Subject: Filter fan unit for our control cabinets

Hello,

We build control cabinets for packaging lines and need a filter fan unit: a fan with a dust filter and a cover, which sits low in the cabinet wall and blows clean room air in. The outlet on the other side exists already. We will take 30,000 a year and aim for a cost of 38 euros each, packed.

The electronics give off up to 600 W. The cabinet may run no more than 10 K above the room, which can reach 45 °C. Power is 24 V DC, 20 W at most when running. The unit runs day and night and should last 35,000 hours.

Our panels are steel sheet of 1.5 or 2 mm with a cutout of 223 x 223 mm, and neither will change. One person should fit the unit from outside in under a minute. The front may be up to 275 mm square and stand out by up to 10 mm, since trolleys pass close by. Behind the panel's outer face there is 140 mm of depth. Keep the unit under 2 kg.

Aisles are dusty and get splashed, so we need IP54. With the cover on, a 12 mm test finger must not reach the blades from either side.

We stock G3 filter mats, 216 x 216 mm and 12 mm thick, and want to go on using them. Operators change them from outside with the cabinet shut and nothing more than a screwdriver. Opening the cover should take no more than 60 N.

Our electricians connect plus, minus and earth with wires of 0.5 to 2.5 mm², with or without ferrules.

Regards,
Purchasing, cabinet division

**Design reasoning**

**How much air 600 W needs**

The fan's own 16 W also ends up in the cabinet. At 45 °C air weighs 1.11 kg/m³, so the flow is 616 W / (1.11 x 1,007 x 10 K) = 0.055 m³/s, or 198 m³/h. I design for 250 m³/h with a clean mat, which leaves a quarter for dust.

The other loads are small. The panel seal pushes the unit outward, the unit's weight rests on the cutout's lower edge, and a screwdriver pulls on the cover.

**Choices that set the layout**

| Question | Taken | Rejected | Why |
|---|---|---|---|
| Mat to fan | A 28.5 mm deep adapter between them | Fan straight behind the mat | The 190 x 184 opening passes 250 m³/h at 2.0 m/s. A 134 mm fan bore alone would draw it through the mat at 4.9 m/s |
| Hold in the panel | Four sprung catches | Four screws | Drilling four holes does not fit into a minute |
| Motor | Single phase, one Hall sensor, one bridge | Three phases | Three phases need six switches instead of four, and more sensing. The cost aim decides |
| Fan body | Die-cast aluminium | Moulded plastic | See the motor's heat below |
| Fan | Made here | Bought complete | At 30,000 a year, each 30,000 euros of tooling adds 1 euro to one year's units, and we pay no second margin |

The stack is frame 35.5, adapter 28.5, fan 55 and guard 7 mm: 126 mm in all.

**Holding on to two sheet thicknesses**

The frame's body is 222.5 mm square. The foam gasket is 4 mm thick and 3.2 mm wide. At about 40 kPa, its 3,100 mm² push back with 124 N, or 31 N per catch.

Each catch is a tongue 32 mm long and 2 mm thick at the root, cut from the frame's top or bottom wall. Its tip bends in by 3.05 mm to pass the cutout and has 3.5 mm of room. The root strain is 1.5 x 2 x 3.05 / 32² = 0.9%, or about 1% because the thicker tip bends less, which PC-ABS bears briefly.

The catch has two ledges. The first sits behind 1.5 mm sheet and laps it by 1.75 mm, or 1.5 mm at the top once the unit has settled on the lower edge. With 2 mm sheet the second ledge engages and laps by about 1.2 mm. The tip then stays bent in by 1.75 mm, which leaves about 0.6% strain for good. That is the price of one frame that fits both panels, and whether PC-ABS bears it for years is open (below). Four marks in the collar can be drilled through for other sheets.

**Keeping splashes out and letting the mat out**

Fifteen slats rise inward at 45°, so water runs back out. They cover 13 mm of each 13.7 mm pitch. The remaining 0.7 mm over 11 mm of depth gives the mould's halves 3.6° of draft where they meet, so the slats need no slides. The slats reach back into the frame, which keeps the front flat.

The slats squeeze the mat from 12 to 10 mm against the frame's grid. Drips leave through two slots in the cover's lower rim, which also take the screwdriver.

Four barbs on spring bars hold the cover, in blind notches of the frame, so no water path opens into the cabinet. With an estimated 11.5 N/mm per bar, 0.73 mm of overlap, backs at 51° and a friction of 0.3 (17°), one edge needs 2 x 11.5 x 0.73 x tan 68° = 42 N.

**A motor that starts on one phase**

Four coils of 125 turns sit inside a rotating four-pole magnet. A single-phase motor can stop where it has no torque. I therefore shift each pole's arc by 1.5 mm, so that the air gap narrows from 2.3 to 0.6 mm in the direction of rotation. That parks the rotor past its dead point.

About 5 W of loss must leave through the bearing tube and four struts, 30 mm long and about 8 x 4.5 mm, or 128 mm² in all after draft and the leads' channel. In aluminium that costs 5 x 0.03 / (96 x 128e-6) = 12 K. Plastic conducts some 300 times worse. Metal also lets both bearing seats be cut in one set-up.

The 625 bearings see 6.2e9 turns in 35,000 h. With a rating of 1.1 kN they could carry 60 N for that time. The load is the 8 N preload and the rotor's weight, so the grease will set the life.

The blades clear the bore by about 1.4 mm.

**Pieces, materials and processes at 30,000 a year**

| Piece | Material | Process and what it asks |
|---|---|---|
| Frame, grille, adapter | PC-ABS V0 | Injection moulding: 2 mm walls, 1° draft. The frame's notches are milled |
| Gasket; mat | Polyurethane foam; polyester fleece | Foamed as an endless ring; die cut |
| Fan housing | Aluminium A380 | Die casting, then seats milled and holes tapped |
| Stator core | M400-50A | Stamped from 0.5 mm sheet and interlocked |
| Insulator, board carrier, terminal body and cover | PA6 V0 | Injection moulding, thin walls |
| Coils | Enamelled copper, 0.425 mm | Flyer wound on the poles |
| Rotor cup | Steel DC01 | Drawn in one stroke |
| Shaft; bush | Stainless steel 420; brass C260 | Turned and ground; turned and riveted |
| Magnet | Ferrite | Pressed, fired, ground |
| Impeller | PA6-GF30 V0 | Moulded over cup, bush and shaft, then balanced |
| Terminal clamps | Brass C360 | Sawn, drilled, tapped |
| Board; preload spring; label | FR4; spring steel; PET film | Etched and populated; coiled; die cut |

Bearings, screws, washers, inserts, retaining clip, lug, ferrules and rear guard are bought. Fan holes at 162 mm let a stock guard fit.

**Order of assembly**

1. Insulate and wind the core, then solder on the board.
2. Set the bearings in the housing's tube and the stator on it, and solder in the leads.
3. Rivet the bush into the cup, press in the shaft, mould on the impeller, glue in the magnet, magnetise and balance.
4. Slide in the rotor with its spring, then fit the clip, label and earth lug.
5. Glue the gasket to the frame. Screw on the adapter, then fan and guard.
6. Clamp the leads in the terminal, seat it and screw on its cover.
7. Lay in the mat and snap on the grille.

**Check against the brief**

| Target | Verdict |
|---|---|
| 600 W at 10 K, room at 45 °C | To be tested: needs 198 m³/h, designed for 250 against mat and slats. The existing outlet's resistance must be asked of the buyer and added |
| 20 W | To be tested: rated 0.66 A x 24 V = 16 W |
| 35,000 h | To be tested, once the grease's life at the bearings' temperature is worked out |
| Cutout 223 mm | Met: body 222.5 mm, and the catches have room to bend |
| Sheet of 1.5 and 2 mm | Both have a ledge; hold over years to be tested |
| Fitted in a minute | To be tested; no drilling |
| Front 275 mm, 10 mm proud | Met: 250 mm, and 5.5 to 6 mm |
| Depth 140 mm | Met: 120.5 mm |
| 2 kg | Met: rated 1.68 kg. Only the fan's body is cast metal |
| IP54 | To be tested |
| Test finger, cover on | Met: 8.3 mm between slats, under 9 mm at the guard |
| Stock mats | Met, with a pinch (below) |
| Mat change, cabinet shut | Open: a screwdriver is enough for the cover, but the supply must be off (below) |
| Cover opens at 60 N | To be tested: 42 N calculated |
| Wires of 0.5 to 2.5 mm² | Met: 3.2 mm bores, 5.2 mm funnels for ferrule collars |
| 38 euros | Not costed. Served by the single-phase motor, the snap fits and the fan made here |

**Weak spots**

- A square stock mat is pinched by 1.5 to 2 mm at each of the four catches. The mats we supply are eased there.
- With the cover off, the grid's gaps are 11 mm but reach about 13 mm in some corners. The supply must be isolated for a mat change. Either further bars bring those corners under 12 mm, or the buyer confirms that operators can isolate it from outside.
- The bent catches on 2 mm sheet will relax somewhat. Creep and cracking at 55 °C are still to be calculated; if they are too much, the first ledge must reach out less.
- The milled notches cost an extra operation on each frame.
- The fan screws' wave washers pull on the adapter's posts, which lift by an estimated 0.2 to 0.3 mm at 150 N. Creep adds to that and is still to be calculated; if it would let the washers go slack, the posts need stiffer ribs.
- Changing the fan means cutting a cable tie and lifting the terminal.
- The board's fuse lies behind the leads, so the cabinet must fuse them at 4 A or less.

design.py (build123d, millimetres) builds the pieces and their assembly, and ends with product, the parts list, where each made piece names the folder of its shop programs. Its other words: bodies: what moves as one, the first standing still; joins: how the copies of a body hold; joints: a tree, each at 0 in the pose drawn; springs: their two ends; order: each copy with the way it comes from, and how far; show: about six seconds of the product at work; stands: false if it is held, hung or bolted down; mounted: what a wall, door or bench holds; set: formed after fitting; in_place: wound, tied or threaded where it sits; limbs: a latch, tab or flap that bends as part of its piece; yearly: how many are made in a year; spec: the ratings, loads, sizes and flows of such a product; tools: tool points with their payload; harnesses: wires and cables with their ends, holds and runs, cut to length; tolerances: datums, sizes and fits that matter, by piece. Part 1 of 2:

FILE: design.py
"""Enclosure filter fan, 24 V DC, 16 W, 250 m3/h at 2950 rpm. Each piece is drawn with z along the air flow."""
from math import radians, tan

from build123d import *


WALL, DRAFT = 2, 1  # mouldings
SLOPE = tan(radians(DRAFT))

# Grille; depths are counted from its face
FACE, RIM_DEPTH = 250, 4.3
WINDOW, WINDOW_CORNER = 213, 10
SLATS, SLAT_PITCH, SLAT_DEPTH = 15, 13.7, 11
PRY_SLOT = 16
LATCH_X, LATCH_Y, LATCH_SPAN, LATCH_POST, LATCH_END = 45, 108.9, 36, 5, 10.5  # four spring bars in front of the mat
LATCH_SLOT, BARB, BARB_WIDTH, BARB_Z, BARB_BACK = 1.7, 1, 12, 6.6, 0.8
LATCHES = GridLocations(2 * LATCH_X, 0, 2, 1).locations

# Frame; its body fits the 223 x 223 cutout of this size of filter fan
CUTOUT, BODY, COLLAR = 223, 222.5, 245.6
COLLAR_BACK, FRAME_BACK, SIDE_GROOVE_Z, SIDE_GROOVE_LENGTH = 4.5, 35.5, 33, 206
GASKET_Z, GASKET, GASKET_WIDTH, SQUEEZE = 3.2, 4, 3.2, 1.7
MAT, MAT_THICK, MAT_Z = 216, 12, 10  # standard G3 mat, squeezed to 10
THROAT_W, THROAT_H, GRID_Z, GRID_DEPTH, GRID_RINGS = 190, 184, 21, 7, range(6, 111, 13)
WING_ROOT, WING_KNEE, WING_TIP, WING_NOSE, WING_END = 75, 86, 107, 12, 32  # panel catches
MAT_EDGE = [(MAT / 2, MAT / 2 - 2), (WING_ROOT - 3, MAT / 2 - 2), (WING_ROOT - 7, MAT / 2)]  # eased at the catches, where a square spare is pinched
MAT_OUTLINE = [(side * x, side * y) for side in (1, -1) for x, y in MAT_EDGE + [(-x, y) for x, y in MAT_EDGE[::-1]]]
SHEETS, LEDGE_REACH = (1.5, 2.1), (2, 3.3)  # one ledge for sheet of 1.2 to 1.8, one for 1.9 to 2.5
SCREW_MARKS = GridLocations(231, 231, 2, 2).locations  # drilled through for other sheets and for transport
MOUTH, STEP, KEY_Y = 1.5, 2.7, 107.5  # lead-in, step behind the catches, and the rib under the mat
NOTCH_Z, NOTCH_WIDTH, NOTCH_D, NOTCH_RUN, NOTCH_Y = BARB_Z + 0.2, 4, 25, BARB_WIDTH + 2, 110  # blind notches for the barbs
ADAPTER_SCREWS = GridLocations(206, 120, 2, 2).locations

# Adapter; heights are counted from the frame's back
FLANGE_W, FLANGE_H, FUNNEL_W, FUNNEL_H = 214, 220, 197, 191
SHELF, DECK, DECK_R, CONE_ANGLE = 13.5, 28.5, 88.5, 32
POST_R, RIB_DEPTH, INSERT_D, INSERT_LENGTH = 4.2, 20, 4, 8  # ribbed posts with M3 inserts for the fan's screws

# Fan of the 150 x 55 class, two holes at 162; heights are counted from its inlet
FAN_R, FAN_DEPTH, HOLE_R, EAR_R, FAN_FLANGE_Z = 75, 55, 81, 5, 50.5
BORE_R, RING_R, FLARE_Z, STEP_Z = 67, 69, 31.5, 43.5
FAN_TURN, EAR_ANGLE = 100, -45  # the strut that carries the leads is the fan's x axis
EARS = PolarLocations(HOLE_R, 2, EAR_ANGLE).locations
BASE_R, BASE_Z, STRUT, RIM_GROOVE_R = 37, 52.5, 8, 70.5
CHANNEL, CHANNEL_Z, SADDLE_R = 5, 52.8, 4  # the sleeved leads lie in a strut, and leave the rim over a rounded saddle
SHOULDER, WAVE = 50, 0.7  # shoulder screws ISO 7379 4 x 50 seat on the inserts and leave this gap for their wave washers
EARTH = Rot(Z=-20) * Pos(RIM_GROOVE_R, 0)
EARTH_THREAD, EARTH_DRILLED = 8, 10.5  # M4 for a ring lug

# Single-phase outer-rotor motor with four poles
BEARING_BORE, BEARING_D, BEARING_W = 5, 16, 5  # bearing 625
SHAFT_D, SEAT_D = BEARING_BORE - 0.01, BEARING_D + 0.02  # the inner rings slide under the spring, the outer ones are set in retaining compound
TUBE_D, TUBE_FLAT, TUBE_Z, REAR_BEARING_Z, ABUTMENT_D, LEAD_IN = 20, 9.3, 23.5, 47.5, 13.6, 0.4
POLES, CORE_R, CORE_Z, STACK, YOKE, TOOTH, SHOE_X, SHOE_W, SHOE_SHIFT = 4, 27.7, 30.5, 12, 26, 8, 22, 31.5, 1.5
LINER, COIL_BUILD = 1, 5.5
BOARD_R, BOARD_HOLE, BOARD_THICK, PEG_R, PEG_HOLE, PEG_POST = 34, 24.5, 1.6, 22.5, 1.8, 2.8
BOARD_SCREWS = PolarLocations(23.5, 2, 90).locations
BOARD_PEGS = PolarLocations(PEG_R, POLES, 180 / POLES).locations
SUPPLY_PAD_X, SUPPLY_PITCH, COIL_PAD_R, COIL_PITCH = 29.5, 4.6, 17.5, 4
CUP_D, CUP_SHEET, CUP_DEPTH, CUP_CORNER, CUP_HOLE, CUP_KEY_D = 70, 1.5, 34.5, 5, 9, 4
CUP_TRIM = 0.1  # its rim may be trimmed this much long
CUP_KEYS = PolarLocations(27.5, 6).locations
BUSH_D, BUSH_BORE, BUSH_FLANGE_D, BUSH_FLANGE, BUSH_NOSE_D = CUP_HOLE - 0.04, SHAFT_D - 0.03, 13.5, 2, 6.4
RIVET_D, RIVET_BORE, RIVET = 10.6, 7, 0.75
MAGNET_D, MAGNET_BORE, MAGNET_LENGTH, MAGNET_CHAMFER = 66.8, 58.4, 20, 0.5
HUB_Z, HUB_R, HUB_LIP, TRIM_R, TRIM_POCKETS = 6.5, 37, 3, 30, 14
BLADES, TIP_R, BLADE_SPAN, BLADE_RISE, BLADE_Z = 7, 65.5, 40, 28.5, 6  # 250 m3/h against 40 Pa of mat and slats take 11 W
BLADE_THICK = {0: 1, 0.06: 2.3, 0.25: 3, 0.5: 2.8, 0.75: 2.2, 1: 1.4}  # along the axis, from leading to trailing edge
SHAFT_Z, SHAFT_LENGTH, GROOVE_D, GROOVE_W = 8, 46.2, 3.2, 0.65  # groove for DIN 6799 3.2
SPRING_WIRE, SPRING_D, SPRING_LENGTH, END_PLAY, WASHER = 0.7, 8.2, 5.5, 0.4, 0.5

# Label and guard behind the fan
LABEL_D, LABEL_THICK = 42, 0.2
GUARD_EYE, GUARD_HEIGHT, GUARD_RINGS = 2, 7, (24, 33, 42, 51, 60)

# Terminal block; heights are counted from the adapter's deck
TERMINAL_ANGLE, TERMINAL_R, POLE_PITCH = 40, 97.5, 11.5
COVER_W, COVER_H, COVER_BACK, COVER_WALL, PLATE_Z = 33, 22.5, 28, 1.2, 6.5
CLAMP_W, CLAMP_H, CLAMP_LENGTH, CLAMP_Y, WIRE_HOLE, WIRE_Y = 5, 8, 10, -1.5, 3.2, -2.8  # for wire of 0.5 to 2.5 mm2, bare or in ferrules
CLAMP_THREAD, CLAMP_PITCH, CLAMP_SCREW, FUNNEL_D = 2.5, 4.8, 8, 5.2  # a screw for the fan's lead and one for the supply's
FERRULE_D, EARTH_FERRULE_D, FERRULE_LENGTH = 1.3, 1.5, 6  # DIN 46228-1, for the fan's leads of 0.5 and 0.75 mm2
SLOT_Z, FOOT_R, FOOT_Z = 13, 3, -5.5
TERMINAL_POLES = GridLocations(POLE_PITCH, 0, 3, 1).locations
TERMINAL_SCREWS = [Pos(x, 3) for x in (-POLE_PITCH / 2, POLE_PITCH / 2)]
TERMINAL_SEAT = Rot(Z=TERMINAL_ANGLE) * Pos(0, TERMINAL_R)

# Wiring
COIL_NETS = [("OUT1", "LINK1"), ("LINK2", "LINK1"), ("LINK2", "LINK3"), ("OUT2", "LINK3")]  # in series, every other one reversed
SLEEVE_D, TRUNK_D, TRUNK_R, FORK_Z = 4, 4.6, 78.5, 30  # a sleeve over plus and minus, and from the fork one over all three leads
HUB_TIE_R, RIM_TIE_R = 46.5, 63.5  # two ties on the strut; their heads clear the guard's rings
LUG_TURN, LUG_LENGTH, LUG_WIRE_Z = -20, 12, 1.7  # the barrel carries the earth lead over the casting's edge
BRIDGE_LENGTH, BRIDGE_W, BRIDGE_H, TUNNEL_W, TUNNEL_H = 9, 4, 3.6, 5, 1.8  # on the adapter's deck, for a cable tie of 3.6 x 1.2
BRIDGE_SEAT = Rot(Z=FAN_TURN + 13) * Pos(TRUNK_R, 0)
GUTTER_W, GUTTER_R, GUTTER_DEPTH, GUTTER_Y = 6, 14, 3, -10.5  # room for each lead to bend under its pole
CLIP_LENGTH, CLIP_H, CLIP_SLOT, EARTH_LEAD_D = 6, 3.8, 2.8, 2.3  # two jaws hold the earth lead's spare loop; their mouth is 1.9
CLIP_SEAT = Rot(Z=TERMINAL_ANGLE + 109) * Pos(80.5, 0)

FLOOR_Z = FRAME_BACK - WALL
LEDGES = [GASKET_Z + GASKET - SQUEEZE + sheet for sheet in SHEETS]
POST = FAN_DEPTH + GUARD_EYE + WAVE - SHOULDER
CUP_Z, CUP_MOUTH = HUB_Z + WALL, WALL + CUP_DEPTH
HUB_LENGTH = CUP_MOUTH + HUB_LIP
SPRING_Z = TUBE_Z - SPRING_LENGTH
WAIST_Z = (TUBE_Z + BEARING_W + REAR_BEARING_Z) / 2
GROOVE_Z = REAR_BEARING_Z + BEARING_W - SHAFT_Z
UP = (Align.CENTER, Align.CENTER, Align.MIN)
DOWN = (Align.CENTER, Align.CENTER, Align.MAX)


def rearward(z):
    return Plane.XY.offset(z)


def forward(z):
    """A sketch plane that extrudes against the air flow."""
    return Plane((0, 0, z), x_dir=(-1, 0, 0), z_dir=(0, 0, -1))


def turned(*profile):
    """The solid of revolution of an outline of corners (r, z) or (r, z, radius)."""
    with BuildPart() as body:
        with BuildSketch(Plane.XZ) as section:
            Polygon(*(corner[:2] for corner in profile), align=None)
            for r, z, radius in (corner for corner in profile if len(corner) == 3):
                fillet(section.vertices().sort_by_distance((r, z, 0))[0], radius)
        revolve(axis=Axis.Z)
    return body.part


def window_prism(plane, size):
    """The window's outline with its cut corners, drafted over the depth of the slats."""
    with BuildPart() as prism:
        with BuildSketch(plane) as outline:
            Rectangle(size, size)
            chamfer(outline.vertices(), WINDOW_CORNER)
        extrude(amount=SLAT_DEPTH, taper=DRAFT)
    return prism.part


def louvre_slots():
    """The room above each 45 degree slat, open to the face, and the room under it, open to the mat."""
    edges = [-WINDOW / 2 + i * SLAT_PITCH for i in range(SLATS + 1)]
    gap, notch = SLAT_PITCH - WALL, (WINDOW / 2 - edges[-1]) / 2
    with BuildPart() as above:
        with BuildSketch(Plane.YZ):
            for y in edges[:-1]:
                Polygon((y, 0), (y + gap, 0), (y + SLAT_DEPTH, SLAT_DEPTH), align=None)
            Polygon((edges[-1], 0), (WINDOW / 2, 0), (edges[-1] + notch, notch), align=None)
        extrude(amount=FACE / 2, both=True)
        add(window_prism(rearward(0), WINDOW), mode=Mode.INTERSECT)
        with Locations((0, 0, SLAT_DEPTH)):  # the middle rib ties the slats' inner edges
            Box(WALL - 0.5, FACE, 2 * WALL, mode=Mode.SUBTRACT)
    with BuildPart() as under:
        with BuildSketch(Plane.YZ):
            for y in edges[:-1]:
                Polygon((y + gap, 0), (y + gap + SLAT_DEPTH, SLAT_DEPTH), (y + SLAT_DEPTH, SLAT_DEPTH), align=None)
        extrude(amount=FACE / 2, both=True)
        add(window_prism(forward(SLAT_DEPTH), WINDOW + 0.5), mode=Mode.INTERSECT)
        with BuildSketch(rearward(0)):  # and carries each on a gusset
            Rectangle(WALL, FACE)
        extrude(amount=SLAT_DEPTH, taper=DRAFT, mode=Mode.SUBTRACT)
    return above.part, under.part


def pry_slots():
    """Two release points for a screwdriver in the lower rim; they also drain the frame."""
    with BuildPart() as slots:
        with BuildSketch(forward(RIM_DEPTH)):
            with Locations((0, -FACE / 2)), Locations(LATCHES):
                RectangleRounded(PRY_SLOT, FACE - 2 * (LATCH_Y + BARB), 1)
        extrude(amount=RIM_DEPTH - 1.2, taper=3)
    return slots.part


def latch_slot():
    """Frees a spring bar between its two posts."""
    with BuildPart() as slot:
        with Locations((0, LATCH_Y, RIM_DEPTH)):
            Box(LATCH_SPAN, 2 * WALL, LATCH_SLOT, align=UP)
    return slot.part


def make_grille():
    edge = WINDOW / 2 + WALL
    with BuildPart() as louvre:
        with BuildSketch(Plane.YZ):
            Polygon((-edge, 0), (edge, 0), (edge, 0.5), (edge + 0.5 - SLAT_DEPTH, SLAT_DEPTH), (SLAT_DEPTH - edge, SLAT_DEPTH), align=None)
        extrude(amount=FACE / 2, both=True)
        add(window_prism(rearward(0), 2 * edge), mode=Mode.INTERSECT)
    with BuildPart() as latch:
        crest = BARB_Z + BARB_BACK
        with BuildSketch(Plane.YZ), Locations((LATCH_Y, 0)):
            Polygon((-1.8, WALL), (0, WALL), (0, crest), (-0.6, LATCH_END), (-1.6, LATCH_END), align=None)
        extrude(amount=LATCH_SPAN, both=True)
        with BuildSketch(rearward(WALL)):
            Rectangle(LATCH_SPAN + 2 * LATCH_POST, FACE)
        extrude(amount=LATCH_END, taper=DRAFT, mode=Mode.INTERSECT)
        with BuildSketch(Plane.YZ), Locations((LATCH_Y, 0)):
            Polygon((-0.6, BARB_Z), (0, BARB_Z), (BARB, crest), (BARB - 0.05, crest + 0.5), (-0.6, LATCH_END), align=None)
            Polygon((0, WALL), (BARB, WALL), (BARB, RIM_DEPTH), (0, RIM_DEPTH), align=None)  # a sill fills the undercut up to the rim's height
        extrude(amount=BARB_WIDTH / 2, both=True)
        add(latch_slot(), mode=Mode.SUBTRACT)
    with BuildPart() as grille:
        with BuildSketch(forward(RIM_DEPTH)):
            RectangleRounded(FACE, FACE, 3.5)
        extrude(amount=RIM_DEPTH, taper=DRAFT)
        fillet(grille.edges().group_by(Axis.Z)[0], 1.5)
        with BuildSketch(forward(RIM_DEPTH)):  # the rim goes round the frame's collar
            RectangleRounded(COLLAR + 0.7, COLLAR + 0.7, 1.7)
        extrude(amount=RIM_DEPTH - WALL, taper=DRAFT, mode=Mode.SUBTRACT)
        add(louvre.part)
        for slots in (*louvre_slots(), pry_slots()):
            add(slots, mode=Mode.SUBTRACT)
        with PolarLocations(0, 2), Locations(LATCHES):
            add(latch.part)
        with BuildSketch(Plane.YZ):  # upside down, this fin stops on the frame's rib
            Polygon((edge - WALL, WALL), (LATCH_Y, WALL), (LATCH_Y - 0.15, MAT_Z), (edge - MAT_Z, MAT_Z), align=None)
        extrude(amount=0.7, both=True)
    return grille.part


def frame_pocket():
    """The room for slats and mat; the walls step in behind the panel catches, so that no air bypasses the mat."""
    inside = BODY - 2 * WALL
    arms = (2 * (WING_ROOT - WALL), inside), (inside, inside - 2 * STEP)
    with BuildPart() as pocket:
        with BuildSketch(rearward(WALL)) as outline:
            for width, height in arms:
                Rectangle(width, height)
            fillet(outline.vertices(), 1.2)
        extrude(amount=FLOOR_Z - WALL, taper=DRAFT)
        fillet(pocket.edges().group_by(Axis.Z)[-1], 0.6)
        for width, height in arms:  # lead-in
            with BuildSketch(rearward(WALL)):
                Rectangle(width + 2 * MOUTH, height + 2 * MOUTH)
            extrude(amount=2 * MOUTH, taper=45)
        with BuildSketch(rearward(WALL)), Locations(LATCHES):  # ramps for the barbs; the lower ones lead to the drains
            Rectangle(PRY_SLOT + 4, inside + 4.5)
        extrude(amount=NOTCH_Z - WALL, taper=30)
        with BuildSketch(forward(FLOOR_Z)), Locations((0, -KEY_Y + 0.5)):  # a rib keeps the mat off the wet floor
            Rectangle(3.2, 5, align=(Align.CENTER, Align.MAX))
        extrude(amount=FLOOR_Z - WALL, taper=DRAFT, mode=Mode.SUBTRACT)
    return pocket.part


def frame_throat():
    with BuildPart() as throat:
        with BuildSketch(forward(FRAME_BACK)):
            RectangleRounded(THROAT_W, THROAT_H, 10)
        extrude(amount=FRAME_BACK - GRID_Z, taper=DRAFT)
    return throat.part


def frame_moulding():
    side = BODY / 2
    with BuildPart() as wing:  # flares from its knee; its slanted back is a ramp of 15 degrees, its front has square ledges
        with BuildSketch(rearward(COLLAR_BACK)):
            Polygon((WING_ROOT - 1.5, side - WALL), (WING_KNEE, side - WALL), (WING_TIP, side - 0.1), (WING_TIP, side + LEDGE_REACH[-1]),
                    (WING_KNEE, side), (WING_ROOT - 1.5, side), align=None)
        extrude(amount=WING_END - COLLAR_BACK, taper=DRAFT)
        with BuildSketch(Plane.XZ):
            Polygon((WING_ROOT - 2, LEDGES[0]), (WING_TIP, LEDGES[0]), (WING_TIP, WING_NOSE), (WING_ROOT - 2, WING_END), align=None)
        extrude(amount=-FACE, mode=Mode.INTERSECT)
        for reach, z in zip(LEDGE_REACH, LEDGES[1:]):
            with BuildSketch(rearward(z)):
                Polygon((WING_KNEE, side), (WING_TIP, side + reach), (WING_TIP, FACE), align=None)
            extrude(amount=-z, mode=Mode.SUBTRACT)
        mirror(about=Plane.YZ)
    with BuildPart() as grid:
        with BuildSketch(Plane.YZ.offset(GRID_RINGS[0])):
            Polygon((-1, GRID_Z), (1, GRID_Z), (0.8, GRID_Z + GRID_DEPTH), (-0.8, GRID_Z + GRID_DEPTH), align=None)
        spoke = extrude(amount=FACE / 2, mode=Mode.PRIVATE)
        with PolarLocations(0, 8):
            add(spoke)
        for r in GRID_RINGS:
            add(turned((r - 1, GRID_Z), (r + 1, GRID_Z), (r + 0.8, GRID_Z + GRID_DEPTH), (r - 0.8, GRID_Z + GRID_DEPTH)))
        with BuildSketch(rearward(GRID_Z)):
            RectangleRounded(THROAT_W + WALL, THROAT_H + WALL, 11)
        extrude(amount=GRID_DEPTH, mode=Mode.INTERSECT)
    with BuildPart() as frame:
        with BuildSketch(forward(GASKET_Z)):
            RectangleRounded(COLLAR, COLLAR, 1.5)
        extrude(amount=GASKET_Z - WALL, taper=DRAFT)
        with BuildSketch(rearward(GASKET_Z)):  # the gasket lies round this step
            RectangleRounded(COLLAR - 2 * GASKET_WIDTH, COLLAR - 2 * GASKET_WIDTH, 1.5)
        extrude(amount=COLLAR_BACK - GASKET_Z, taper=5)
        with Locations(rearward(WALL)), Locations(SCREW_MARKS):
            Cone(3.4, 1.9, 1.5, align=UP, mode=Mode.SUBTRACT)
        with BuildSketch(rearward(COLLAR_BACK)):
            RectangleRounded(BODY, BODY, 1.5)
        extrude(amount=FRAME_BACK - COLLAR_BACK, taper=DRAFT)
        with BuildSketch(forward(FRAME_BACK)):  # room for the catches to bend into
            with GridLocations(WING_ROOT + WING_TIP + 1.5, BODY, 2, 2):
                Rectangle(WING_TIP - WING_ROOT + 2.5, 2 * STEP + 2.7)
        extrude(amount=FRAME_BACK - COLLAR_BACK, taper=DRAFT, mode=Mode.SUBTRACT)
        with BuildSketch(Plane.ZY.offset(-side)):  # a groove down each side
            with Locations((SIDE_GROOVE_Z, 0)):
                Rectangle(1.8, SIDE_GROOVE_LENGTH)
        side_groove = extrude(amount=1.3, taper=5, mode=Mode.PRIVATE)
        with PolarLocations(0, 2):
            add(side_groove, mode=Mode.SUBTRACT)
        add(frame_pocket(), mode=Mode.SUBTRACT)
        with BuildSketch(forward(FLOOR_Z)):  # the rim that the mat seals on, and the screws' bosses
            RectangleRounded(THROAT_W + 2 * WALL, THROAT_H + 2 * WALL, 12)
        extrude(amount=FLOOR_Z - GRID_Z, taper=DRAFT)
        with BuildSketch(forward(FLOOR_Z)):
            with Locations(ADAPTER_SCREWS):
                Circle(3.7)
        extrude(amount=FLOOR_Z - MAT_Z - MAT_THICK, taper=DRAFT)
        add(frame_throat(), mode=Mode.SUBTRACT)
        with Locations(rearward(FRAME_BACK)), Locations(ADAPTER_SCREWS):
            Hole(1.4, 12)
        add(grid.part)
        with PolarLocations(0, 2):
            add(wing.part)
    return frame.part


def make_frame():
    with BuildPart() as frame:
        add(frame_moulding())
        with BuildSketch(rearward(NOTCH_Z)):  # blind, so that the wet side has no way into the cabinet; milled in place of lifters
            with GridLocations(2 * LATCH_X, 2 * NOTCH_Y - NOTCH_D, 2, 2):
                SlotCenterToCenter(NOTCH_RUN, NOTCH_D)
        extrude(amount=NOTCH_WIDTH, mode=Mode.SUBTRACT)
    return frame.part


def make_gasket():
    with BuildPart() as gasket:  # drawn free; the cabinet's wall squeezes it with about 120 N
        with BuildSketch():
            RectangleRounded(COLLAR, COLLAR, 1.5)
            RectangleRounded(COLLAR - 2 * GASKET_WIDTH, COLLAR - 2 * GASKET_WIDTH, 1.5, mode=Mode.SUBTRACT)
        extrude(amount=GASKET)
    return gasket.part


def make_mat():
    with BuildPart() as mat:
        with BuildSketch():
            Polygon(*MAT_OUTLINE, align=None)
        extrude(amount=MAT_THICK)
    return mat.part


def funnel(inset):
    """A flat cone cut square, its lower corners filled out to a shelf; inset gives the room inside."""
    edge, top = DECK_R - inset / 4, DECK - inset
    with BuildPart() as body:
        add(turned((0, 0), (edge + top / tan(radians(CONE_ANGLE)), 0), (edge, top), (0, top)))
        Box(FACE, FACE / 2, SHELF - inset, align=(Align.CENTER, Align.MAX, Align.MIN))
        with BuildSketch() as outline:
            Rectangle(FUNNEL_W - 2 * inset, FUNNEL_H - 2 * inset)
            fillet(outline.vertices().group_by(Axis.Y)[-1], 22 - inset)
            fillet(outline.vertices().group_by(Axis.Y)[0], 4 - inset)
        extrude(amount=DECK, taper=DRAFT, mode=Mode.INTERSECT)
        fillet(body.faces().sort_by(Axis.Z)[-1].edges(), 6 - inset)
    return body.part


def deck_block(seat, length, height):
    with BuildPart() as block:
        with BuildSketch(rearward(DECK - WALL)), Locations(seat):
            Rectangle(BRIDGE_W, length)
        extrude(amount=WALL + height, taper=5)
    return block.part


def deck_windows():
    """The tie bridge's tunnel and the earth clip's narrowing slot are cored through the deck; the mould's halves shut at 5 degrees."""
    return [deck_block(BRIDGE_SEAT, TUNNEL_W, TUNNEL_H), deck_block(CLIP_SEAT, CLIP_SLOT, CLIP_H)]


def gutters(wall):
    """A round-bottomed dent in the deck's edge under each pole; wall gives the plastic behind them."""
    radius, half, corner = GUTTER_R + wall, GUTTER_W / 2 + wall, 1.5 + wall
    dent = Pos(0, GUTTER_Y, DECK + GUTTER_R - GUTTER_DEPTH) * Rot(Y=-90) * turned((0, -half - 2), (radius, -half, corner), (radius, half, corner), (0, half + 2))
    return [TERMINAL_SEAT * pole * dent for pole in TERMINAL_POLES]


def make_adapter():
    terminal_holes = [TERMINAL_SEAT * place for place in TERMINAL_SCREWS]
    fan_holes = [Rot(Z=FAN_TURN) * place for place in EARS]
    with BuildPart() as ribs:  # carry the pull of each fan screw to the fan's seat and the cone
        with BuildSketch(forward(DECK)):
            with PolarLocations(BORE_R + 1, 2, -FAN_TURN - EAR_ANGLE), GridLocations(0, 2 * POST_R - 1, 1, 2):
                Rectangle(60, 1.8, align=(Align.MIN, Align.CENTER))
        extrude(amount=RIB_DEPTH, taper=0.6)
        add(funnel(WALL / 2), mode=Mode.INTERSECT)
    with BuildPart() as adapter:
        with BuildSketch():
            RectangleRounded(FLANGE_W, FLANGE_H, 3)
            with Locations(ADAPTER_SCREWS):
                Circle(1.9, mode=Mode.SUBTRACT)
        extrude(amount=WALL)
        add(funnel(0))
        fillet(adapter.faces().filter_by_position(Axis.Z, WALL - 0.1, WALL + 0.1)[0].inner_wires().sort_by(SortBy.LENGTH)[-1].edges(), 0.8)
        add(funnel(WALL) - gutters(WALL), mode=Mode.SUBTRACT)
        add(gutters(0), mode=Mode.SUBTRACT)
        add([deck_block(BRIDGE_SEAT, BRIDGE_LENGTH, BRIDGE_H), deck_block(CLIP_SEAT, CLIP_LENGTH, CLIP_H)])
        add(deck_windows(), mode=Mode.SUBTRACT)
        with Locations(Pos(Z=DECK + CLIP_H) * CLIP_SEAT):  # the clip's lead-in
            Box(BRIDGE_W, 2, 2, rotation=(45, 0, 0), mode=Mode.SUBTRACT)
        add(ribs.part)
        # a collar centres the fan, and the inlet is bevelled
        add(turned((RING_R + 0.3, DECK), (RING_R + 2, DECK), (RING_R + 1.9, DECK + 2.5), (RING_R + 0.5, DECK + 2.5)))
        add(turned((0, DECK - WALL), (BORE_R + 1, DECK - WALL), (BORE_R, DECK - 1), (BORE_R, DECK), (0, DECK)), mode=Mode.SUBTRACT)
        with Locations(rearward(DECK)):
            with Locations(fan_holes):
                Cone(POST_R + 0.15, POST_R, POST, align=UP)
                Cone(POST_R - 0.1, POST_R, 4, align=DOWN)
                with Locations((0, 0, POST)):
                    Hole(INSERT_D / 2, INSERT_LENGTH + 1.5)
            with Locations(terminal_holes), Locations((0, 0, FOOT_Z)):  # a socket for each of the terminal's feet
                add(turned((0, -13.5), (2.9, -13.5), (3.2, -5.5), (FOOT_R + 1.1, -5), (FOOT_R + 1, 1.2), (FOOT_R, 1.2), (FOOT_R - 0.1, 0), (0, 0)))
                Cone(FOOT_R - 0.1, FOOT_R, 1.2, align=UP, mode=Mode.SUBTRACT)
                Cone(1.05, 1.2, 12, align=DOWN, mode=Mode.SUBTRACT)
    return adapter.part


def make_housing():
    flange = FAN_DEPTH - FAN_FLANGE_Z
    outside = [(RING_R, 0), (RING_R + 0.6, FLARE_Z), (RING_R + 2, STEP_Z - 0.5, 1.5), (FAN_R - 1, STEP_Z), (FAN_R - 0.8, FAN_FLANGE_Z)]
    front_seat, rear_seat, shoulder = TUBE_Z + BEARING_W, REAR_BEARING_Z + BEARING_W, CORE_Z + STACK / 2
    seat, tube, abutment = SEAT_D / 2, TUBE_D / 2, ABUTMENT_D / 2
    with BuildPart() as groove:  # cores out the rim
        add(turned((69, STEP_Z + 2.5, 1), (71.8, STEP_Z + 2.5, 1), (72.3, FAN_DEPTH), (68.6, FAN_DEPTH)))
        with Locations(Pos(Z=STEP_Z) * EARTH):
            Cone(4.6, 4, FAN_DEPTH - STEP_Z, align=UP, mode=Mode.SUBTRACT)
        with BuildSketch(rearward(STEP_Z)), Locations((RIM_GROOVE_R, 0)):  # a rib carries the leads across it
            Rectangle(STRUT, 2.6)
        extrude(amount=FAN_DEPTH - STEP_Z, taper=3, mode=Mode.SUBTRACT)
    with BuildPart() as channel:  # the sleeve stands proud of it, so that the ties grip
        with BuildLine(Plane.XZ):
            FilletPolyline((SUPPLY_PAD_X, CHANNEL_Z), (FAN_R - 0.8, CHANNEL_Z), (FAN_R - 0.8, STEP_Z), radius=SADDLE_R)
        with BuildSketch(Plane.YZ.offset(SUPPLY_PAD_X)) as section:
            with Locations((0, CHANNEL_Z)):
                Trapezoid(CHANNEL, flange, 95, align=(Align.CENTER, Align.MIN))
            fillet(section.vertices().group_by(Axis.Y)[0], 1)
        sweep()
        split(bisect_by=rearward(FAN_FLANGE_Z))
    with BuildPart() as housing:
        add(turned((0, 0), *outside, (0, FAN_FLANGE_Z)))
        with BuildSketch(Plane.YZ):  # a fine rib down each side, from above the adapter's collar
            rib = [(RING_R, 3), *outside[1:]]
            Polygon(*((r - 1, z) for r, z, *_ in rib), *((r + 0.4, z) for r, z, *_ in reversed(rib)), align=None)
            mirror(about=Plane.YZ)
        extrude(amount=0.4, both=True)
        with BuildSketch(rearward(FAN_FLANGE_Z)):
            Circle(FAN_R)
            tangent = Vector(FAN_R, 0).rotate(Axis.Z, 30)
            with PolarLocations(0, 2, EAR_ANGLE):
                tip = Vector(HOLE_R, 0) + tangent * EAR_R / FAN_R
                Polygon((tangent.X, -tangent.Y), (tip.X, -tip.Y), (tip.X, tip.Y), (tangent.X, tangent.Y), align=None)
            with Locations(EARS):
                Circle(EAR_R)
        extrude(amount=flange, taper=2)
        add(turned((0, 0), (BORE_R, 0), (BORE_R - 0.9, FAN_FLANGE_Z), (BORE_R, FAN_DEPTH), (0, FAN_DEPTH)), mode=Mode.SUBTRACT)
        add(groove.part, mode=Mode.SUBTRACT)
        with Locations(rearward(FAN_FLANGE_Z)), Locations(EARS):
            Cone(2.25, 2.5, flange, align=UP, mode=Mode.SUBTRACT)
        # struts, motor base and bearing tube
        with BuildSketch(rearward(FAN_FLANGE_Z)):
            with PolarLocations((BASE_R + BORE_R - 0.5) / 2, 4):
                Rectangle(BORE_R - BASE_R + 2.5, STRUT)
        extrude(amount=flange, taper=3)
        add(turned((seat + LEAD_IN, TUBE_Z), (tube - LEAD_IN, TUBE_Z), (tube, TUBE_Z + LEAD_IN), (tube, shoulder), (11.3, shoulder), (11.7, FAN_FLANGE_Z, 0.5), (13.8, FAN_FLANGE_Z),
                   (14, BASE_Z, 1), (BOARD_R + 0.4, BASE_Z, 1), (BOARD_R + 0.6, FAN_FLANGE_Z), (BASE_R, FAN_FLANGE_Z), (BASE_R - 0.2, FAN_DEPTH),
                   (10, FAN_DEPTH), (9.8, rear_seat, 0.8), (seat + LEAD_IN, rear_seat), (seat, rear_seat - LEAD_IN), (seat, REAR_BEARING_Z),
                   (abutment, REAR_BEARING_Z), (abutment - 0.5, WAIST_Z), (abutment, front_seat), (seat, front_seat), (seat, TUBE_Z + LEAD_IN)))
        with Locations((TUBE_FLAT, 0, shoulder)):  # a flat keys the stator
            Box(WALL, TUBE_D, shoulder, align=(Align.MIN, Align.CENTER, Align.MAX), mode=Mode.SUBTRACT)
        with Locations(rearward(FAN_DEPTH)):
            with Locations(BOARD_SCREWS):
                Cone(3.5, 3.8, flange, align=DOWN)
                Hole(1.5, flange)
            with Locations(EARTH):
                Hole(2, EARTH_THREAD)
                Hole(1.65, EARTH_DRILLED)
        with BuildSketch(forward(FAN_DEPTH)):  # the leads come out through the base, and lie in a channel
            with Locations((-SUPPLY_PAD_X - 0.5, 0)):
                RectangleRounded(7, 9, 2)
        extrude(amount=FAN_DEPTH - BASE_Z, taper=3, mode=Mode.SUBTRACT)
        add(channel.part, mode=Mode.SUBTRACT)
    return housing.part


def make_core():
    with BuildSketch() as pole:
        with Locations((0, -SHOE_SHIFT)):  # the air gap narrows from 2.3 to 0.6 the way the rotor turns, which parks it past the dead point
            Circle(CORE_R)
            with Locations((SHOE_X, 0)):
                Rectangle(CORE_R, SHOE_W, align=(Align.MIN, Align.CENTER), mode=Mode.INTERSECT)
        Rectangle(SHOE_X, TOOTH, align=(Align.MIN, Align.CENTER))
    with BuildSketch() as bore:  # its flat sits on the tube's
        Circle(TUBE_D / 2 + 0.03)
        with PolarLocations(TUBE_FLAT + 0.03, 1, -180 / POLES):
            Rectangle(WALL, TUBE_D, align=(Align.MIN, Align.CENTER), mode=Mode.SUBTRACT)
    with BuildPart() as core:
        with BuildSketch():
            Rectangle(YOKE, YOKE)
            with PolarLocations(0, POLES):
                add(pole.sketch)
            add(bore.sketch, mode=Mode.SUBTRACT)
        extrude(amount=STACK / 2, both=True)
    return core.part


def tooth_channels():
    with BuildPart() as channels:
        with BuildSketch(), PolarLocations(0, 2, angular_range=180):
            Rectangle(2 * CORE_R, TOOTH + 0.15)
        extrude(amount=STACK / 2, taper=0.5)
    return channels.part


def make_insulator():
    height = STACK / 2 + LINER + COIL_BUILD
    with BuildPart() as insulator:
        with BuildSketch():
            with PolarLocations((YOKE / 2 + SHOE_X) / 2, POLES):
                Rectangle(SHOE_X - YOKE / 2 - LINER, TOOTH + 2 * LINER + 0.1)
        extrude(amount=STACK / 2 + LINER, taper=0.5)
        fillet(insulator.edges().group_by(Axis.Z)[-1].group_by(SortBy.LENGTH)[0], LINER)
        with BuildSketch():
            Rectangle(YOKE + 2 * LINER + 0.1, YOKE + 2 * LINER + 0.1)
            with PolarLocations(SHOE_X - LINER / 2 - 0.05, POLES):
                Rectangle(LINER, TOOTH + 2 * LINER + 2 * COIL_BUILD + 1)
        extrude(amount=height, taper=0.5)
        with BuildSketch(forward(height)):
            Rectangle(YOKE + 0.3, YOKE + 0.3)
        extrude(amount=height, taper=0.5, mode=Mode.SUBTRACT)
        add(tooth_channels(), mode=Mode.SUBTRACT)
    return insulator.part


def make_board_carrier():
    """The rear insulator; four posts with pegs hold the board, and so the Hall sensor, to the poles."""
    height = FAN_FLANGE_Z - BOARD_THICK - CORE_Z
    with BuildPart() as carrier:
        add(make_insulator())
        with PolarLocations(PEG_R, POLES):
            add(turned((0, STACK / 2), (PEG_POST / 2 + 0.11, STACK / 2), (PEG_POST / 2, height), (PEG_HOLE / 2 + 0.04, height),
                       (PEG_HOLE / 2 + 0.04, height + BOARD_THICK), (0.6, height + BOARD_THICK + 0.8), (0, height + BOARD_THICK + 0.8)))
    return carrier.part


def make_coil():
    """125 turns of 0.425; the four in series have 3.9 ohm, and 19 V of back voltage at 2950 rpm."""
    eye_w, eye_h = TOOTH + 2 * LINER + 0.1, STACK + 2 * LINER
    with BuildPart() as coil:
        with BuildSketch():
            RectangleRounded(eye_h + 2 * COIL_BUILD, eye_w + 2 * COIL_BUILD, LINER + COIL_BUILD)
            RectangleRounded(eye_h, eye_w, LINER, mode=Mode.SUBTRACT)
        extrude(amount=(SHOE_X - YOKE / 2) / 2 - LINER - 0.05, both=True)
    return coil.part


def make_board():
    with BuildPart() as board:
        with BuildSketch():
            Circle(BOARD_R)
            Circle(BOARD_HOLE / 2, mode=Mode.SUBTRACT)
            with Locations(BOARD_SCREWS):
                Circle(1.6, mode=Mode.SUBTRACT)
            with Locations(BOARD_PEGS):
                Circle(PEG_HOLE / 2, mode=Mode.SUBTRACT)
        extrude(amount=BOARD_THICK)
    return board.part


def blade_sections():
    """The plane, height and thickness of each section of a cambered blade, from leading to trailing edge."""
    for t, thick in BLADE_THICK.items():
        z, lean = BLADE_Z + BLADE_RISE * t * (3 + 2 * t) / 5, 3 * (1 - 2 * t)
        yield Plane(Pos(Z=z) * Rot(Z=BLADE_SPAN * t) * Rot(X=90 + lean)), z, thick


def trim_pockets(plane, radius, width):
    """A ring of pockets for balancing putty."""
    with BuildPart() as pockets:
        with BuildSketch(plane):
            Circle(radius + width / 2)
            Circle(radius - width / 2, mode=Mode.SUBTRACT)
            with PolarLocations(radius, TRIM_POCKETS):
                Rectangle(2 * width, 1.2, mode=Mode.SUBTRACT)
        extrude(amount=WALL)
    return pockets.part


def make_impeller():
    """Seven cambered blades on a hub that is moulded over the rotor cup, and balanced with it in two planes."""
    root, pad, inside, floor, rim = HUB_R - 1, HUB_R + 0.7, CUP_D / 2 - CUP_SHEET, WALL + CUP_SHEET, CUP_MOUTH + CUP_TRIM
    with BuildPart() as blade:  # behind each blade the hub is drafted the other way
        for plane, z, thick in blade_sections():
            tip, end, half = TIP_R - z * SLOPE, HUB_LENGTH + 1 - z, thick / 2
            with BuildSketch(plane):
                Polygon((root, -half), (tip, -half), (tip, half), (pad + end * SLOPE, half), (pad, end), (root, end), align=None)
        loft()
    with BuildPart() as impeller:
        Cone(HUB_R, HUB_R + 0.5, HUB_LENGTH, align=UP)
        fillet(impeller.edges().sort_by(Axis.Z)[0], 2 * WALL)
        with PolarLocations(0, BLADES):
            add(blade.part)
        split(bisect_by=rearward(HUB_LENGTH), keep=Keep.BOTTOM)
        add(turned((TRIM_R - 2.6, 0), (TRIM_R - 2.4, -WALL), (TRIM_R + 2.4, -WALL), (TRIM_R + 2.6, 0)))
        Cone(2.4, 2.5, WALL, align=DOWN)  # the sprue's stub
        add(trim_pockets(rearward(-WALL), TRIM_R, 2.8), mode=Mode.SUBTRACT)
        add(trim_pockets(forward(HUB_LENGTH), HUB_R - 1.3, 1.5), mode=Mode.SUBTRACT)
        add(turned((0, WALL), (CUP_D / 2, WALL, CUP_CORNER), (CUP_D / 2, rim), (inside + 0.1, rim), (inside + 0.5, HUB_LENGTH), (0, HUB_LENGTH)), mode=Mode.SUBTRACT)
        with BuildSketch(rearward(WALL)), Locations(CUP_KEYS):  # it runs through the cup's holes into ribs, on which the magnet stops
            Circle(CUP_KEY_D / 2)
        extrude(amount=CUP_SHEET)
        with BuildSketch(rearward(floor)), Locations(CUP_KEYS), Locations((-1, 0)):
            Rectangle(8, WALL, align=(Align.MIN, Align.CENTER))
        extrude(amount=CUP_MOUTH - MAGNET_LENGTH - floor, taper=DRAFT)
        add(rotor_insert(), mode=Mode.SUBTRACT)
    return impeller.part


def rotor_insert():
    """Cup, bush and shaft, where they stand in the impeller."""
    return [Pos(Z=WALL) * make_cup(), Pos(Z=WALL) * make_bush(), Pos(Z=SHAFT_Z - HUB_Z) * make_shaft()]


def make_cup():
    with BuildPart() as cup:
        Cylinder(CUP_D / 2, CUP_DEPTH, align=UP)
        fillet(cup.edges().sort_by(Axis.Z)[0], CUP_CORNER)
        offset(amount=-CUP_SHEET, openings=cup.faces().sort_by(Axis.Z)[-1])
        Hole(CUP_HOLE / 2)
        with Locations(CUP_KEYS):
            Hole(CUP_KEY_D / 2)
    return cup.part


def make_bush(rivet_d=RIVET_D, rivet=RIVET):
    """Riveted into the cup and pressed on the shaft; it seats the spring, and its nose stops a jolted rotor on the front bearing."""
    with BuildPart() as bush:
        Cylinder(BUSH_D / 2, SPRING_Z - CUP_Z, align=UP)
        Cylinder(BUSH_NOSE_D / 2, TUBE_Z - END_PLAY - CUP_Z, align=UP)
        Cylinder(min(rivet_d, CUP_HOLE) / 2, CUP_SHEET, align=UP)  # riveting swells it to fill the hole
        with Locations((0, 0, CUP_SHEET)):
            Cylinder(BUSH_FLANGE_D / 2, BUSH_FLANGE, align=UP)
        Hole(BUSH_BORE / 2)
        with BuildSketch():
            Circle(rivet_d / 2)
            Circle(RIVET_BORE / 2, mode=Mode.SUBTRACT)
        extrude(amount=-rivet)
    return bush.part


def make_ring(outer, bore, length):
    with BuildPart() as ring:
        Cylinder(outer / 2, length, align=UP)
        Hole(bore / 2)
    return ring.part


def make_magnet(stock=0):
    """Ferrite of 0.23 T, magnetised radially with four poles once it is in the cup."""
    with BuildPart() as magnet:
        Cylinder(MAGNET_D / 2 + stock, MAGNET_LENGTH, align=UP)
        chamfer(magnet.edges().filter_by(GeomType.CIRCLE), MAGNET_CHAMFER + stock)
        Hole(MAGNET_BORE / 2 - stock)
    return magnet.part


def make_spring():
    return make_ring(SPRING_D, SPRING_D - 2 * SPRING_WIRE, SPRING_LENGTH)


def make_shaft():
    with BuildPart() as shaft:
        Cylinder(SHAFT_D / 2, SHAFT_LENGTH, align=UP)
        chamfer(shaft.edges().filter_by(GeomType.CIRCLE), 0.3)
        with Locations((0, 0, GROOVE_Z)):
            add(make_ring(2 * SHAFT_D, GROOVE_D, GROOVE_W), mode=Mode.SUBTRACT)
    return shaft.part


def make_label():
    with BuildPart() as label:
        Cylinder(LABEL_D / 2, LABEL_THICK, align=UP)
    return label.part


def make_terminal_body():
    back, slope = COVER_BACK - COVER_WALL, tan(radians(CONE_ANGLE))
    with BuildPart() as body:
        with BuildSketch(forward(PLATE_Z)):  # the partitions run forward to the adapter's cone, clear of its sockets
            with GridLocations(POLE_PITCH, 0, 2, 1), Locations((0, 2.7)):
                Rectangle(1.5, 16)
        extrude(amount=20, taper=0.5)
        split(bisect_by=Plane((0, DECK_R - TERMINAL_R, -0.05), z_dir=(0, slope, 1)))
        with Locations(TERMINAL_SCREWS), Locations((0, 0, FOOT_Z + 1.4)):
            Cone(FOOT_R + 1.4, FOOT_R + 1.2, 10, align=DOWN, mode=Mode.SUBTRACT)
        with BuildSketch(forward(PLATE_Z)):  # two heels stand on the deck and take the screwdriver's push
            with GridLocations(POLE_PITCH, 0, 2, 1), Locations((0, -9.5)):
                Rectangle(1.8, 2.4)
        extrude(amount=PLATE_Z, taper=DRAFT)
        with BuildSketch(forward(PLATE_Z)):
            Rectangle(COVER_W - 1, COVER_H - 1)
        extrude(amount=2.2, taper=DRAFT)
        with BuildSketch(rearward(PLATE_Z - 2.2)):  # a bay for each lead
            with Locations(TERMINAL_POLES):
                Rectangle(POLE_PITCH - 4.5, COVER_H - 3.5)
        extrude(amount=1, taper=DRAFT, mode=Mode.SUBTRACT)
        with BuildSketch(rearward(PLATE_Z)):
            with GridLocations(POLE_PITCH, 0, 2, 1), Locations((0, 2.2)):
                Rectangle(1.3, 15)
            with Locations(TERMINAL_SCREWS):
                Circle(FOOT_R - 0.2)
        extrude(amount=back - PLATE_Z, taper=0.5)
        with BuildSketch(forward(PLATE_Z)):
            with Locations(TERMINAL_SCREWS):
                Circle(FOOT_R)
        extrude(amount=PLATE_Z - FOOT_Z, taper=DRAFT)
        with BuildSketch(rearward(PLATE_Z)):  # a sleeve for each clamp, slit for its screws
            with Locations(TERMINAL_POLES), Locations((0, CLAMP_Y)):
                Rectangle(CLAMP_W + 2.2, CLAMP_H + 2.2)
        extrude(amount=CLAMP_LENGTH, taper=0.5)
        with BuildSketch(forward(PLATE_Z + CLAMP_LENGTH)):
            with Locations(TERMINAL_POLES), Locations((0, CLAMP_Y)):
                Rectangle(CLAMP_W + 0.3, CLAMP_H + 0.3)
                Rectangle(3.2, CLAMP_H, align=(Align.CENTER, Align.MIN))
        extrude(amount=CLAMP_LENGTH, taper=0.5, mode=Mode.SUBTRACT)
        with Locations(TERMINAL_SCREWS):
            add(turned((0, FOOT_Z), (1.85, FOOT_Z), (1.55, back), (0, back)), mode=Mode.SUBTRACT)
        with Locations(TERMINAL_POLES), Locations((0, WIRE_Y, PLATE_Z - 1.2)):  # a funnel leads each ferrule in, and clears the insulation
            Hole(WIRE_HOLE / 2 + 0.1)
            Cone(FUNNEL_D / 2, WIRE_HOLE / 2, 0.7, align=UP, mode=Mode.SUBTRACT)
    return body.part


def make_terminal_cover():
    back, nose, funnel_r = COVER_BACK - COVER_WALL, PLATE_Z + CLAMP_LENGTH + 0.1, FUNNEL_D / 2
    with BuildPart() as cover:
        with BuildSketch(rearward(PLATE_Z)):
            RectangleRounded(COVER_W, COVER_H, 0.8)
        extrude(amount=COVER_BACK - PLATE_Z, taper=0.5)
        with BuildSketch(rearward(PLATE_Z)):
            Rectangle(COVER_W - 2 * COVER_WALL, COVER_H - 2 * COVER_WALL)
        extrude(amount=back - PLATE_Z, taper=0.5, mode=Mode.SUBTRACT)
        with BuildSketch(Plane.XZ):  # screwdriver slots; their ends keep the supply's screws in
            with Locations(TERMINAL_POLES):
                Polygon((-2.7, PLATE_Z), (2.7, PLATE_Z), (2.6, SLOT_Z), (-2.6, SLOT_Z), align=None)
                with Locations((0, SLOT_Z)):
                    Circle(2.6)
        extrude(amount=-COVER_H, mode=Mode.SUBTRACT)
        with BuildSketch(forward(back)), Locations((0, WIRE_Y)), GridLocations(COVER_W - 4, 0, 2, 1):  # webs tie the outer funnels to the walls
            Rectangle(2.4, 4.6)
        extrude(amount=back - nose, taper=0.5)
        with Locations(TERMINAL_POLES), Locations((0, WIRE_Y)):  # funnels take a ferrule's collar down to the clamp, and hold the clamp
            add(turned((0, nose), (funnel_r + 0.9, nose), (funnel_r + 1.1, back), (0, back)))
            add(turned((0, nose), (WIRE_HOLE / 2, nose), (WIRE_HOLE / 2, nose + 0.6), (funnel_r, nose + 1.5), (funnel_r + 0.15, COVER_BACK), (0, COVER_BACK)), mode=Mode.SUBTRACT)
        with Locations(TERMINAL_SCREWS):
            Hole(1.55)
    return cover.part


def make_clamp():
    """The wire's hole is wider than the screws, so that they run down to 0.2 from its floor."""
    with BuildPart() as clamp:
        Box(CLAMP_W, CLAMP_H, CLAMP_LENGTH)
        with Locations((0, WIRE_Y - CLAMP_Y)):
            Hole(WIRE_HOLE / 2)
        with Locations(Plane.ZX.offset(CLAMP_H / 2)), GridLocations(CLAMP_PITCH, 0, 2, 1):
            Hole(CLAMP_THREAD / 2, CLAMP_H / 2 + CLAMP_Y - WIRE_Y)
    return clamp.part


def make_guard():
    """Standard wire finger guard for a 150 fan."""
    level = GUARD_HEIGHT - 2.4
    with BuildPart() as guard:
        with BuildLine(Plane.XZ):
            FilletPolyline((-HOLE_R + 4.2, 1), (-BORE_R, 1), (-BORE_R + 4, level), (BORE_R - 4, level), (BORE_R, 1), (HOLE_R - 4.2, 1), radius=2)
        with BuildSketch(Plane.YZ.offset(-HOLE_R + 4.2)):
            with Locations((0, 1)):
                Circle(0.95)
        sweep()
        with Locations((0, 0, level)):
            Cylinder(0.9, 2 * GUARD_RINGS[-1] + 2, rotation=(90, 0, 0))
        with Locations((0, 0, GUARD_HEIGHT - 0.9)):
            for r in GUARD_RINGS:
                Torus(r, 0.9, rotation=(0, 0, 45))
        with PolarLocations(HOLE_R, 2):
            add(make_ring(9.4, 4.5, GUARD_EYE))
    return guard.part


def make_screw(d, length, head_d, head_h, point):
    """Pan head screw with a cross recess."""
    with BuildPart() as screw:
        add(turned((0, -length), (d / 2 - min(point, d * 0.4), -length), (d / 2, point - length), (d / 2, 0), (head_d / 2, 0), (head_d / 2, head_h), (0, head_h)))
        fillet(screw.edges().sort_by(Axis.Z)[-1], head_h / 2)
        with BuildSketch(forward(head_h)):
            Rectangle(d * 0.9, d / 4)
            Rectangle(d / 4, d * 0.9)
        extrude(amount=head_h / 2, taper=10, mode=Mode.SUBTRACT)
    return screw.part


def make_clamp_screw():
    with BuildPart() as screw:
        add(turned((0, -CLAMP_SCREW), (0.75, -CLAMP_SCREW), (CLAMP_THREAD / 2, 0.5 - CLAMP_SCREW), (CLAMP_THREAD / 2, 0), (2.25, 0), (2.25, 1.8, 0.3), (0, 1.8)))
        with Locations((0, 0, 1.8)):
            Box(0.7, 5, 0.8, align=DOWN, mode=Mode.SUBTRACT)
    return screw.part


def make_fan_screw():
    with BuildPart() as screw:  # a stock socket head, which stands out behind the ear
        add(turned((0, -SHOULDER - 7), (1.15, -SHOULDER - 7), (1.5, -SHOULDER - 6.6), (1.5, -SHOULDER), (2, -SHOULDER), (2, 0), (3.5, 0), (3.5, 3, 0.8), (0, 3)))
        with BuildSketch(forward(3)):
            RegularPolygon(1, 6, major_radius=False)
        extrude(amount=1.8, mode=Mode.SUBTRACT)
    return screw.part


def make_insert():
    with BuildPart() as insert:
        Cylinder(INSERT_D / 2, INSERT_LENGTH, align=DOWN)
        Hole(1.5)
    return insert.part


def make_bearing_outer():
    with BuildPart() as ring:
        add(make_ring(BEARING_D, 12.6, BEARING_W))
        with Locations((0, 0, 0.3)):
            add(make_ring(12.6, 8.7, BEARING_W - 0.6))
    return ring.part


def make_clip():
    with BuildPart() as clip:
        with BuildSketch():
            Circle(3.5)
            Circle(GROOVE_D / 2, mode=Mode.SUBTRACT)
            Rectangle(7, 2.7, align=(Align.MIN, Align.CENTER), mode=Mode.SUBTRACT)
        extrude(amount=0.6)
    return clip.part


def make_lug():
    with BuildPart() as lug:
        with BuildSketch():
            Circle(4)
            Rectangle(3, 8, align=(Align.CENTER, Align.MIN))
            Circle(2.15, mode=Mode.SUBTRACT)
        extrude(amount=0.8)
        with BuildSketch(Plane.ZX.offset(LUG_LENGTH / 2)):
            with Locations((LUG_WIRE_Z, 0)):
                Circle(1.8)
                Circle(1, mode=Mode.SUBTRACT)
        extrude(amount=LUG_LENGTH / 2)
    return lug.part


def make_ferrule(d):
    return make_ring(d, d - 0.3, FERRULE_LENGTH)


FRONT = Pos(0, 0, FACE / 2) * Plane.YZ.location
ADAPTER = FRONT * Pos(Z=FRAME_BACK)
FAN = ADAPTER * Pos(Z=DECK) * Rot(Z=FAN_TURN)
FAN_BACK = FAN * Pos(Z=FAN_DEPTH)

BOARD = FAN * Pos(Z=FAN_FLANGE_Z) * Rot(X=180)
STATOR = FAN * Pos(Z=CORE_Z) * Rot(Z=180 / POLES)
TERMINAL = ADAPTER * Pos(Z=DECK) * TERMINAL_SEAT
CLAMPS = [TERMINAL * pole * Pos(0, CLAMP_Y, PLATE_Z + CLAMP_LENGTH / 2) for pole in TERMINAL_POLES]
WIRE_FLOORS = [place * Pos(0, WIRE_Y - CLAMP_Y - WIRE_HOLE / 2) for place in CLAMPS]
FERRULE_SEATS = list(zip(WIRE_FLOORS, (FERRULE_D, EARTH_FERRULE_D, FERRULE_D)))
MINUS_END, EARTH_END, PLUS_END = [floor * Pos(0, d / 2, -FERRULE_LENGTH) for floor, d in FERRULE_SEATS]
CLAMP_TIPS = [floor * tip for floor, d in FERRULE_SEATS for tip in (Pos(0, d - 0.04, -CLAMP_PITCH / 2), Pos(0, WIRE_HOLE, CLAMP_PITCH / 2))]  # biting the fan's ferrule; open for the supply
LUG = FAN_BACK * EARTH * Pos(Z=0.5) * Rot(Z=LUG_TURN)
BRIDGE = ADAPTER * Pos(Z=DECK + BRIDGE_H) * BRIDGE_SEAT
EARTH_CLIP = ADAPTER * Pos(Z=DECK) * CLIP_SEAT
BEARINGS = [FAN * Pos(Z=z) for z in (TUBE_Z, REAR_BEARING_Z)]


def at(place, x=0, y=0, z=0):
    return (place * Pos(x, y, z)).position


def toward(place, x=0, y=0, z=0):
    return at(place, x, y, z) - place.position


if __name__ == "__main__":
    coil, clamp, ferrule = make_coil(), make_clamp(), make_ferrule(FERRULE_D)
    outer_ring, inner_ring = make_bearing_outer(), make_ring(8.5, BEARING_BORE, BEARING_W)
    insert, board_washer, fan_washer = make_insert(), make_ring(7, 3.2, WASHER), make_ring(9, 4.3, WASHER)
    board_screw, clamp_screw = make_screw(3, 6, 5.6, 2.4, 0.35), make_clamp_screw()
    adapter_screw, terminal_screw, fan_screw = make_screw(3.5, 13, 6.6, 2.9, 2.8), make_screw(2.9, 45, 5.5, 2.4, 2.3), make_fan_screw()
    assembly = Compound(children=[
        FRONT * make_frame(),  # Frame-1
        FRONT * make_grille(),  # Grille-1
        FRONT * Pos(Z=GASKET_Z) * make_gasket(),  # Gasket-1
        FRONT * Pos(Z=MAT_Z) * make_mat(),  # Filter mat-1
        ADAPTER * make_adapter(),  # Adapter-1
        *[ADAPTER * place * Pos(Z=WALL) * adapter_screw for place in ADAPTER_SCREWS],  # Adapter screw
        *[FAN * ear * Pos(Z=POST) * insert for ear in EARS],  # Insert
        FAN * make_housing(),  # Fan housing-1
        *[place * outer_ring for place in BEARINGS],  # Bearing outer ring
        *[place * inner_ring for place in BEARINGS],  # Bearing inner ring
        BOARD * make_board(),  # Board-1
        *[BOARD * place * Pos(Z=BOARD_THICK) * board_washer for place in BOARD_SCREWS],  # Board washer
        *[BOARD * place * Pos(Z=BOARD_THICK + WASHER) * board_screw for place in BOARD_SCREWS],  # Board screw
        STATOR * make_core(),  # Stator core-1
        STATOR * Rot(X=180) * make_insulator(),  # Insulator-1
        STATOR * make_board_carrier(),  # Board carrier-1
        *[STATOR * pole * Rot(Y=90) * coil for pole in PolarLocations((YOKE / 2 + SHOE_X) / 2, POLES)],  # Coil
        FAN * Pos(Z=HUB_Z) * make_impeller(),  # Impeller-1
        FAN * Pos(Z=SHAFT_Z) * make_shaft(),  # Shaft-1
        FAN * Pos(Z=CUP_Z) * make_cup(),  # Rotor cup-1
        FAN * Pos(Z=CUP_Z) * make_bush(),  # Rotor bush-1
        FAN * Pos(Z=HUB_Z + CUP_MOUTH - MAGNET_LENGTH) * make_magnet(),  # Magnet-1
        FAN * Pos(Z=SPRING_Z) * make_spring(),  # Preload spring-1
        FAN * Pos(Z=SHAFT_Z + GROOVE_Z) * make_clip(),  # Retaining clip-1
        FAN_BACK * make_label(),  # Label-1
        FAN_BACK * EARTH * make_ring(8, 4.3, 0.5),  # Toothed washer-1
        LUG * make_lug(),  # Earth lug-1
        FAN_BACK * EARTH * Pos(Z=1.3) * make_screw(4, 8, 8, 3.1, 0.45),  # Earth screw-1
        FAN_BACK * Rot(Z=EAR_ANGLE) * make_guard(),  # Guard-1
        *[FAN_BACK * ear * Pos(Z=GUARD_EYE) * fan_washer for ear in EARS],  # Fan washer
        *[FAN_BACK * ear * Pos(Z=GUARD_EYE + WAVE) * fan_screw for ear in EARS],  # Fan screw
        TERMINAL * make_terminal_body(),  # Terminal body-1
        *[place * clamp for place in CLAMPS],  # Terminal clamp
        *[place * ferrule for place in (MINUS_END, PLUS_END)],  # Ferrule
        EARTH_END * make_ferrule(EARTH_FERRULE_D),  # Earth ferrule-1
        *[tip * Pos(Y=CLAMP_SCREW) * Rot(X=-90) * clamp_screw for tip in CLAMP_TIPS],  # Clamp screw
        TERMINAL * make_terminal_cover(),  # Terminal cover-1
        *[TERMINAL * place * Pos(Z=COVER_BACK) * terminal_screw for place in TERMINAL_SCREWS],  # Cover screw
    ])


def copies(name, count):
    return [f"{name}-{i + 1}" for i in range(count)]


def put(*names, way=(1, 0, 0), travel=70):
    return {"put": list(names), "from": way, "travel": travel}
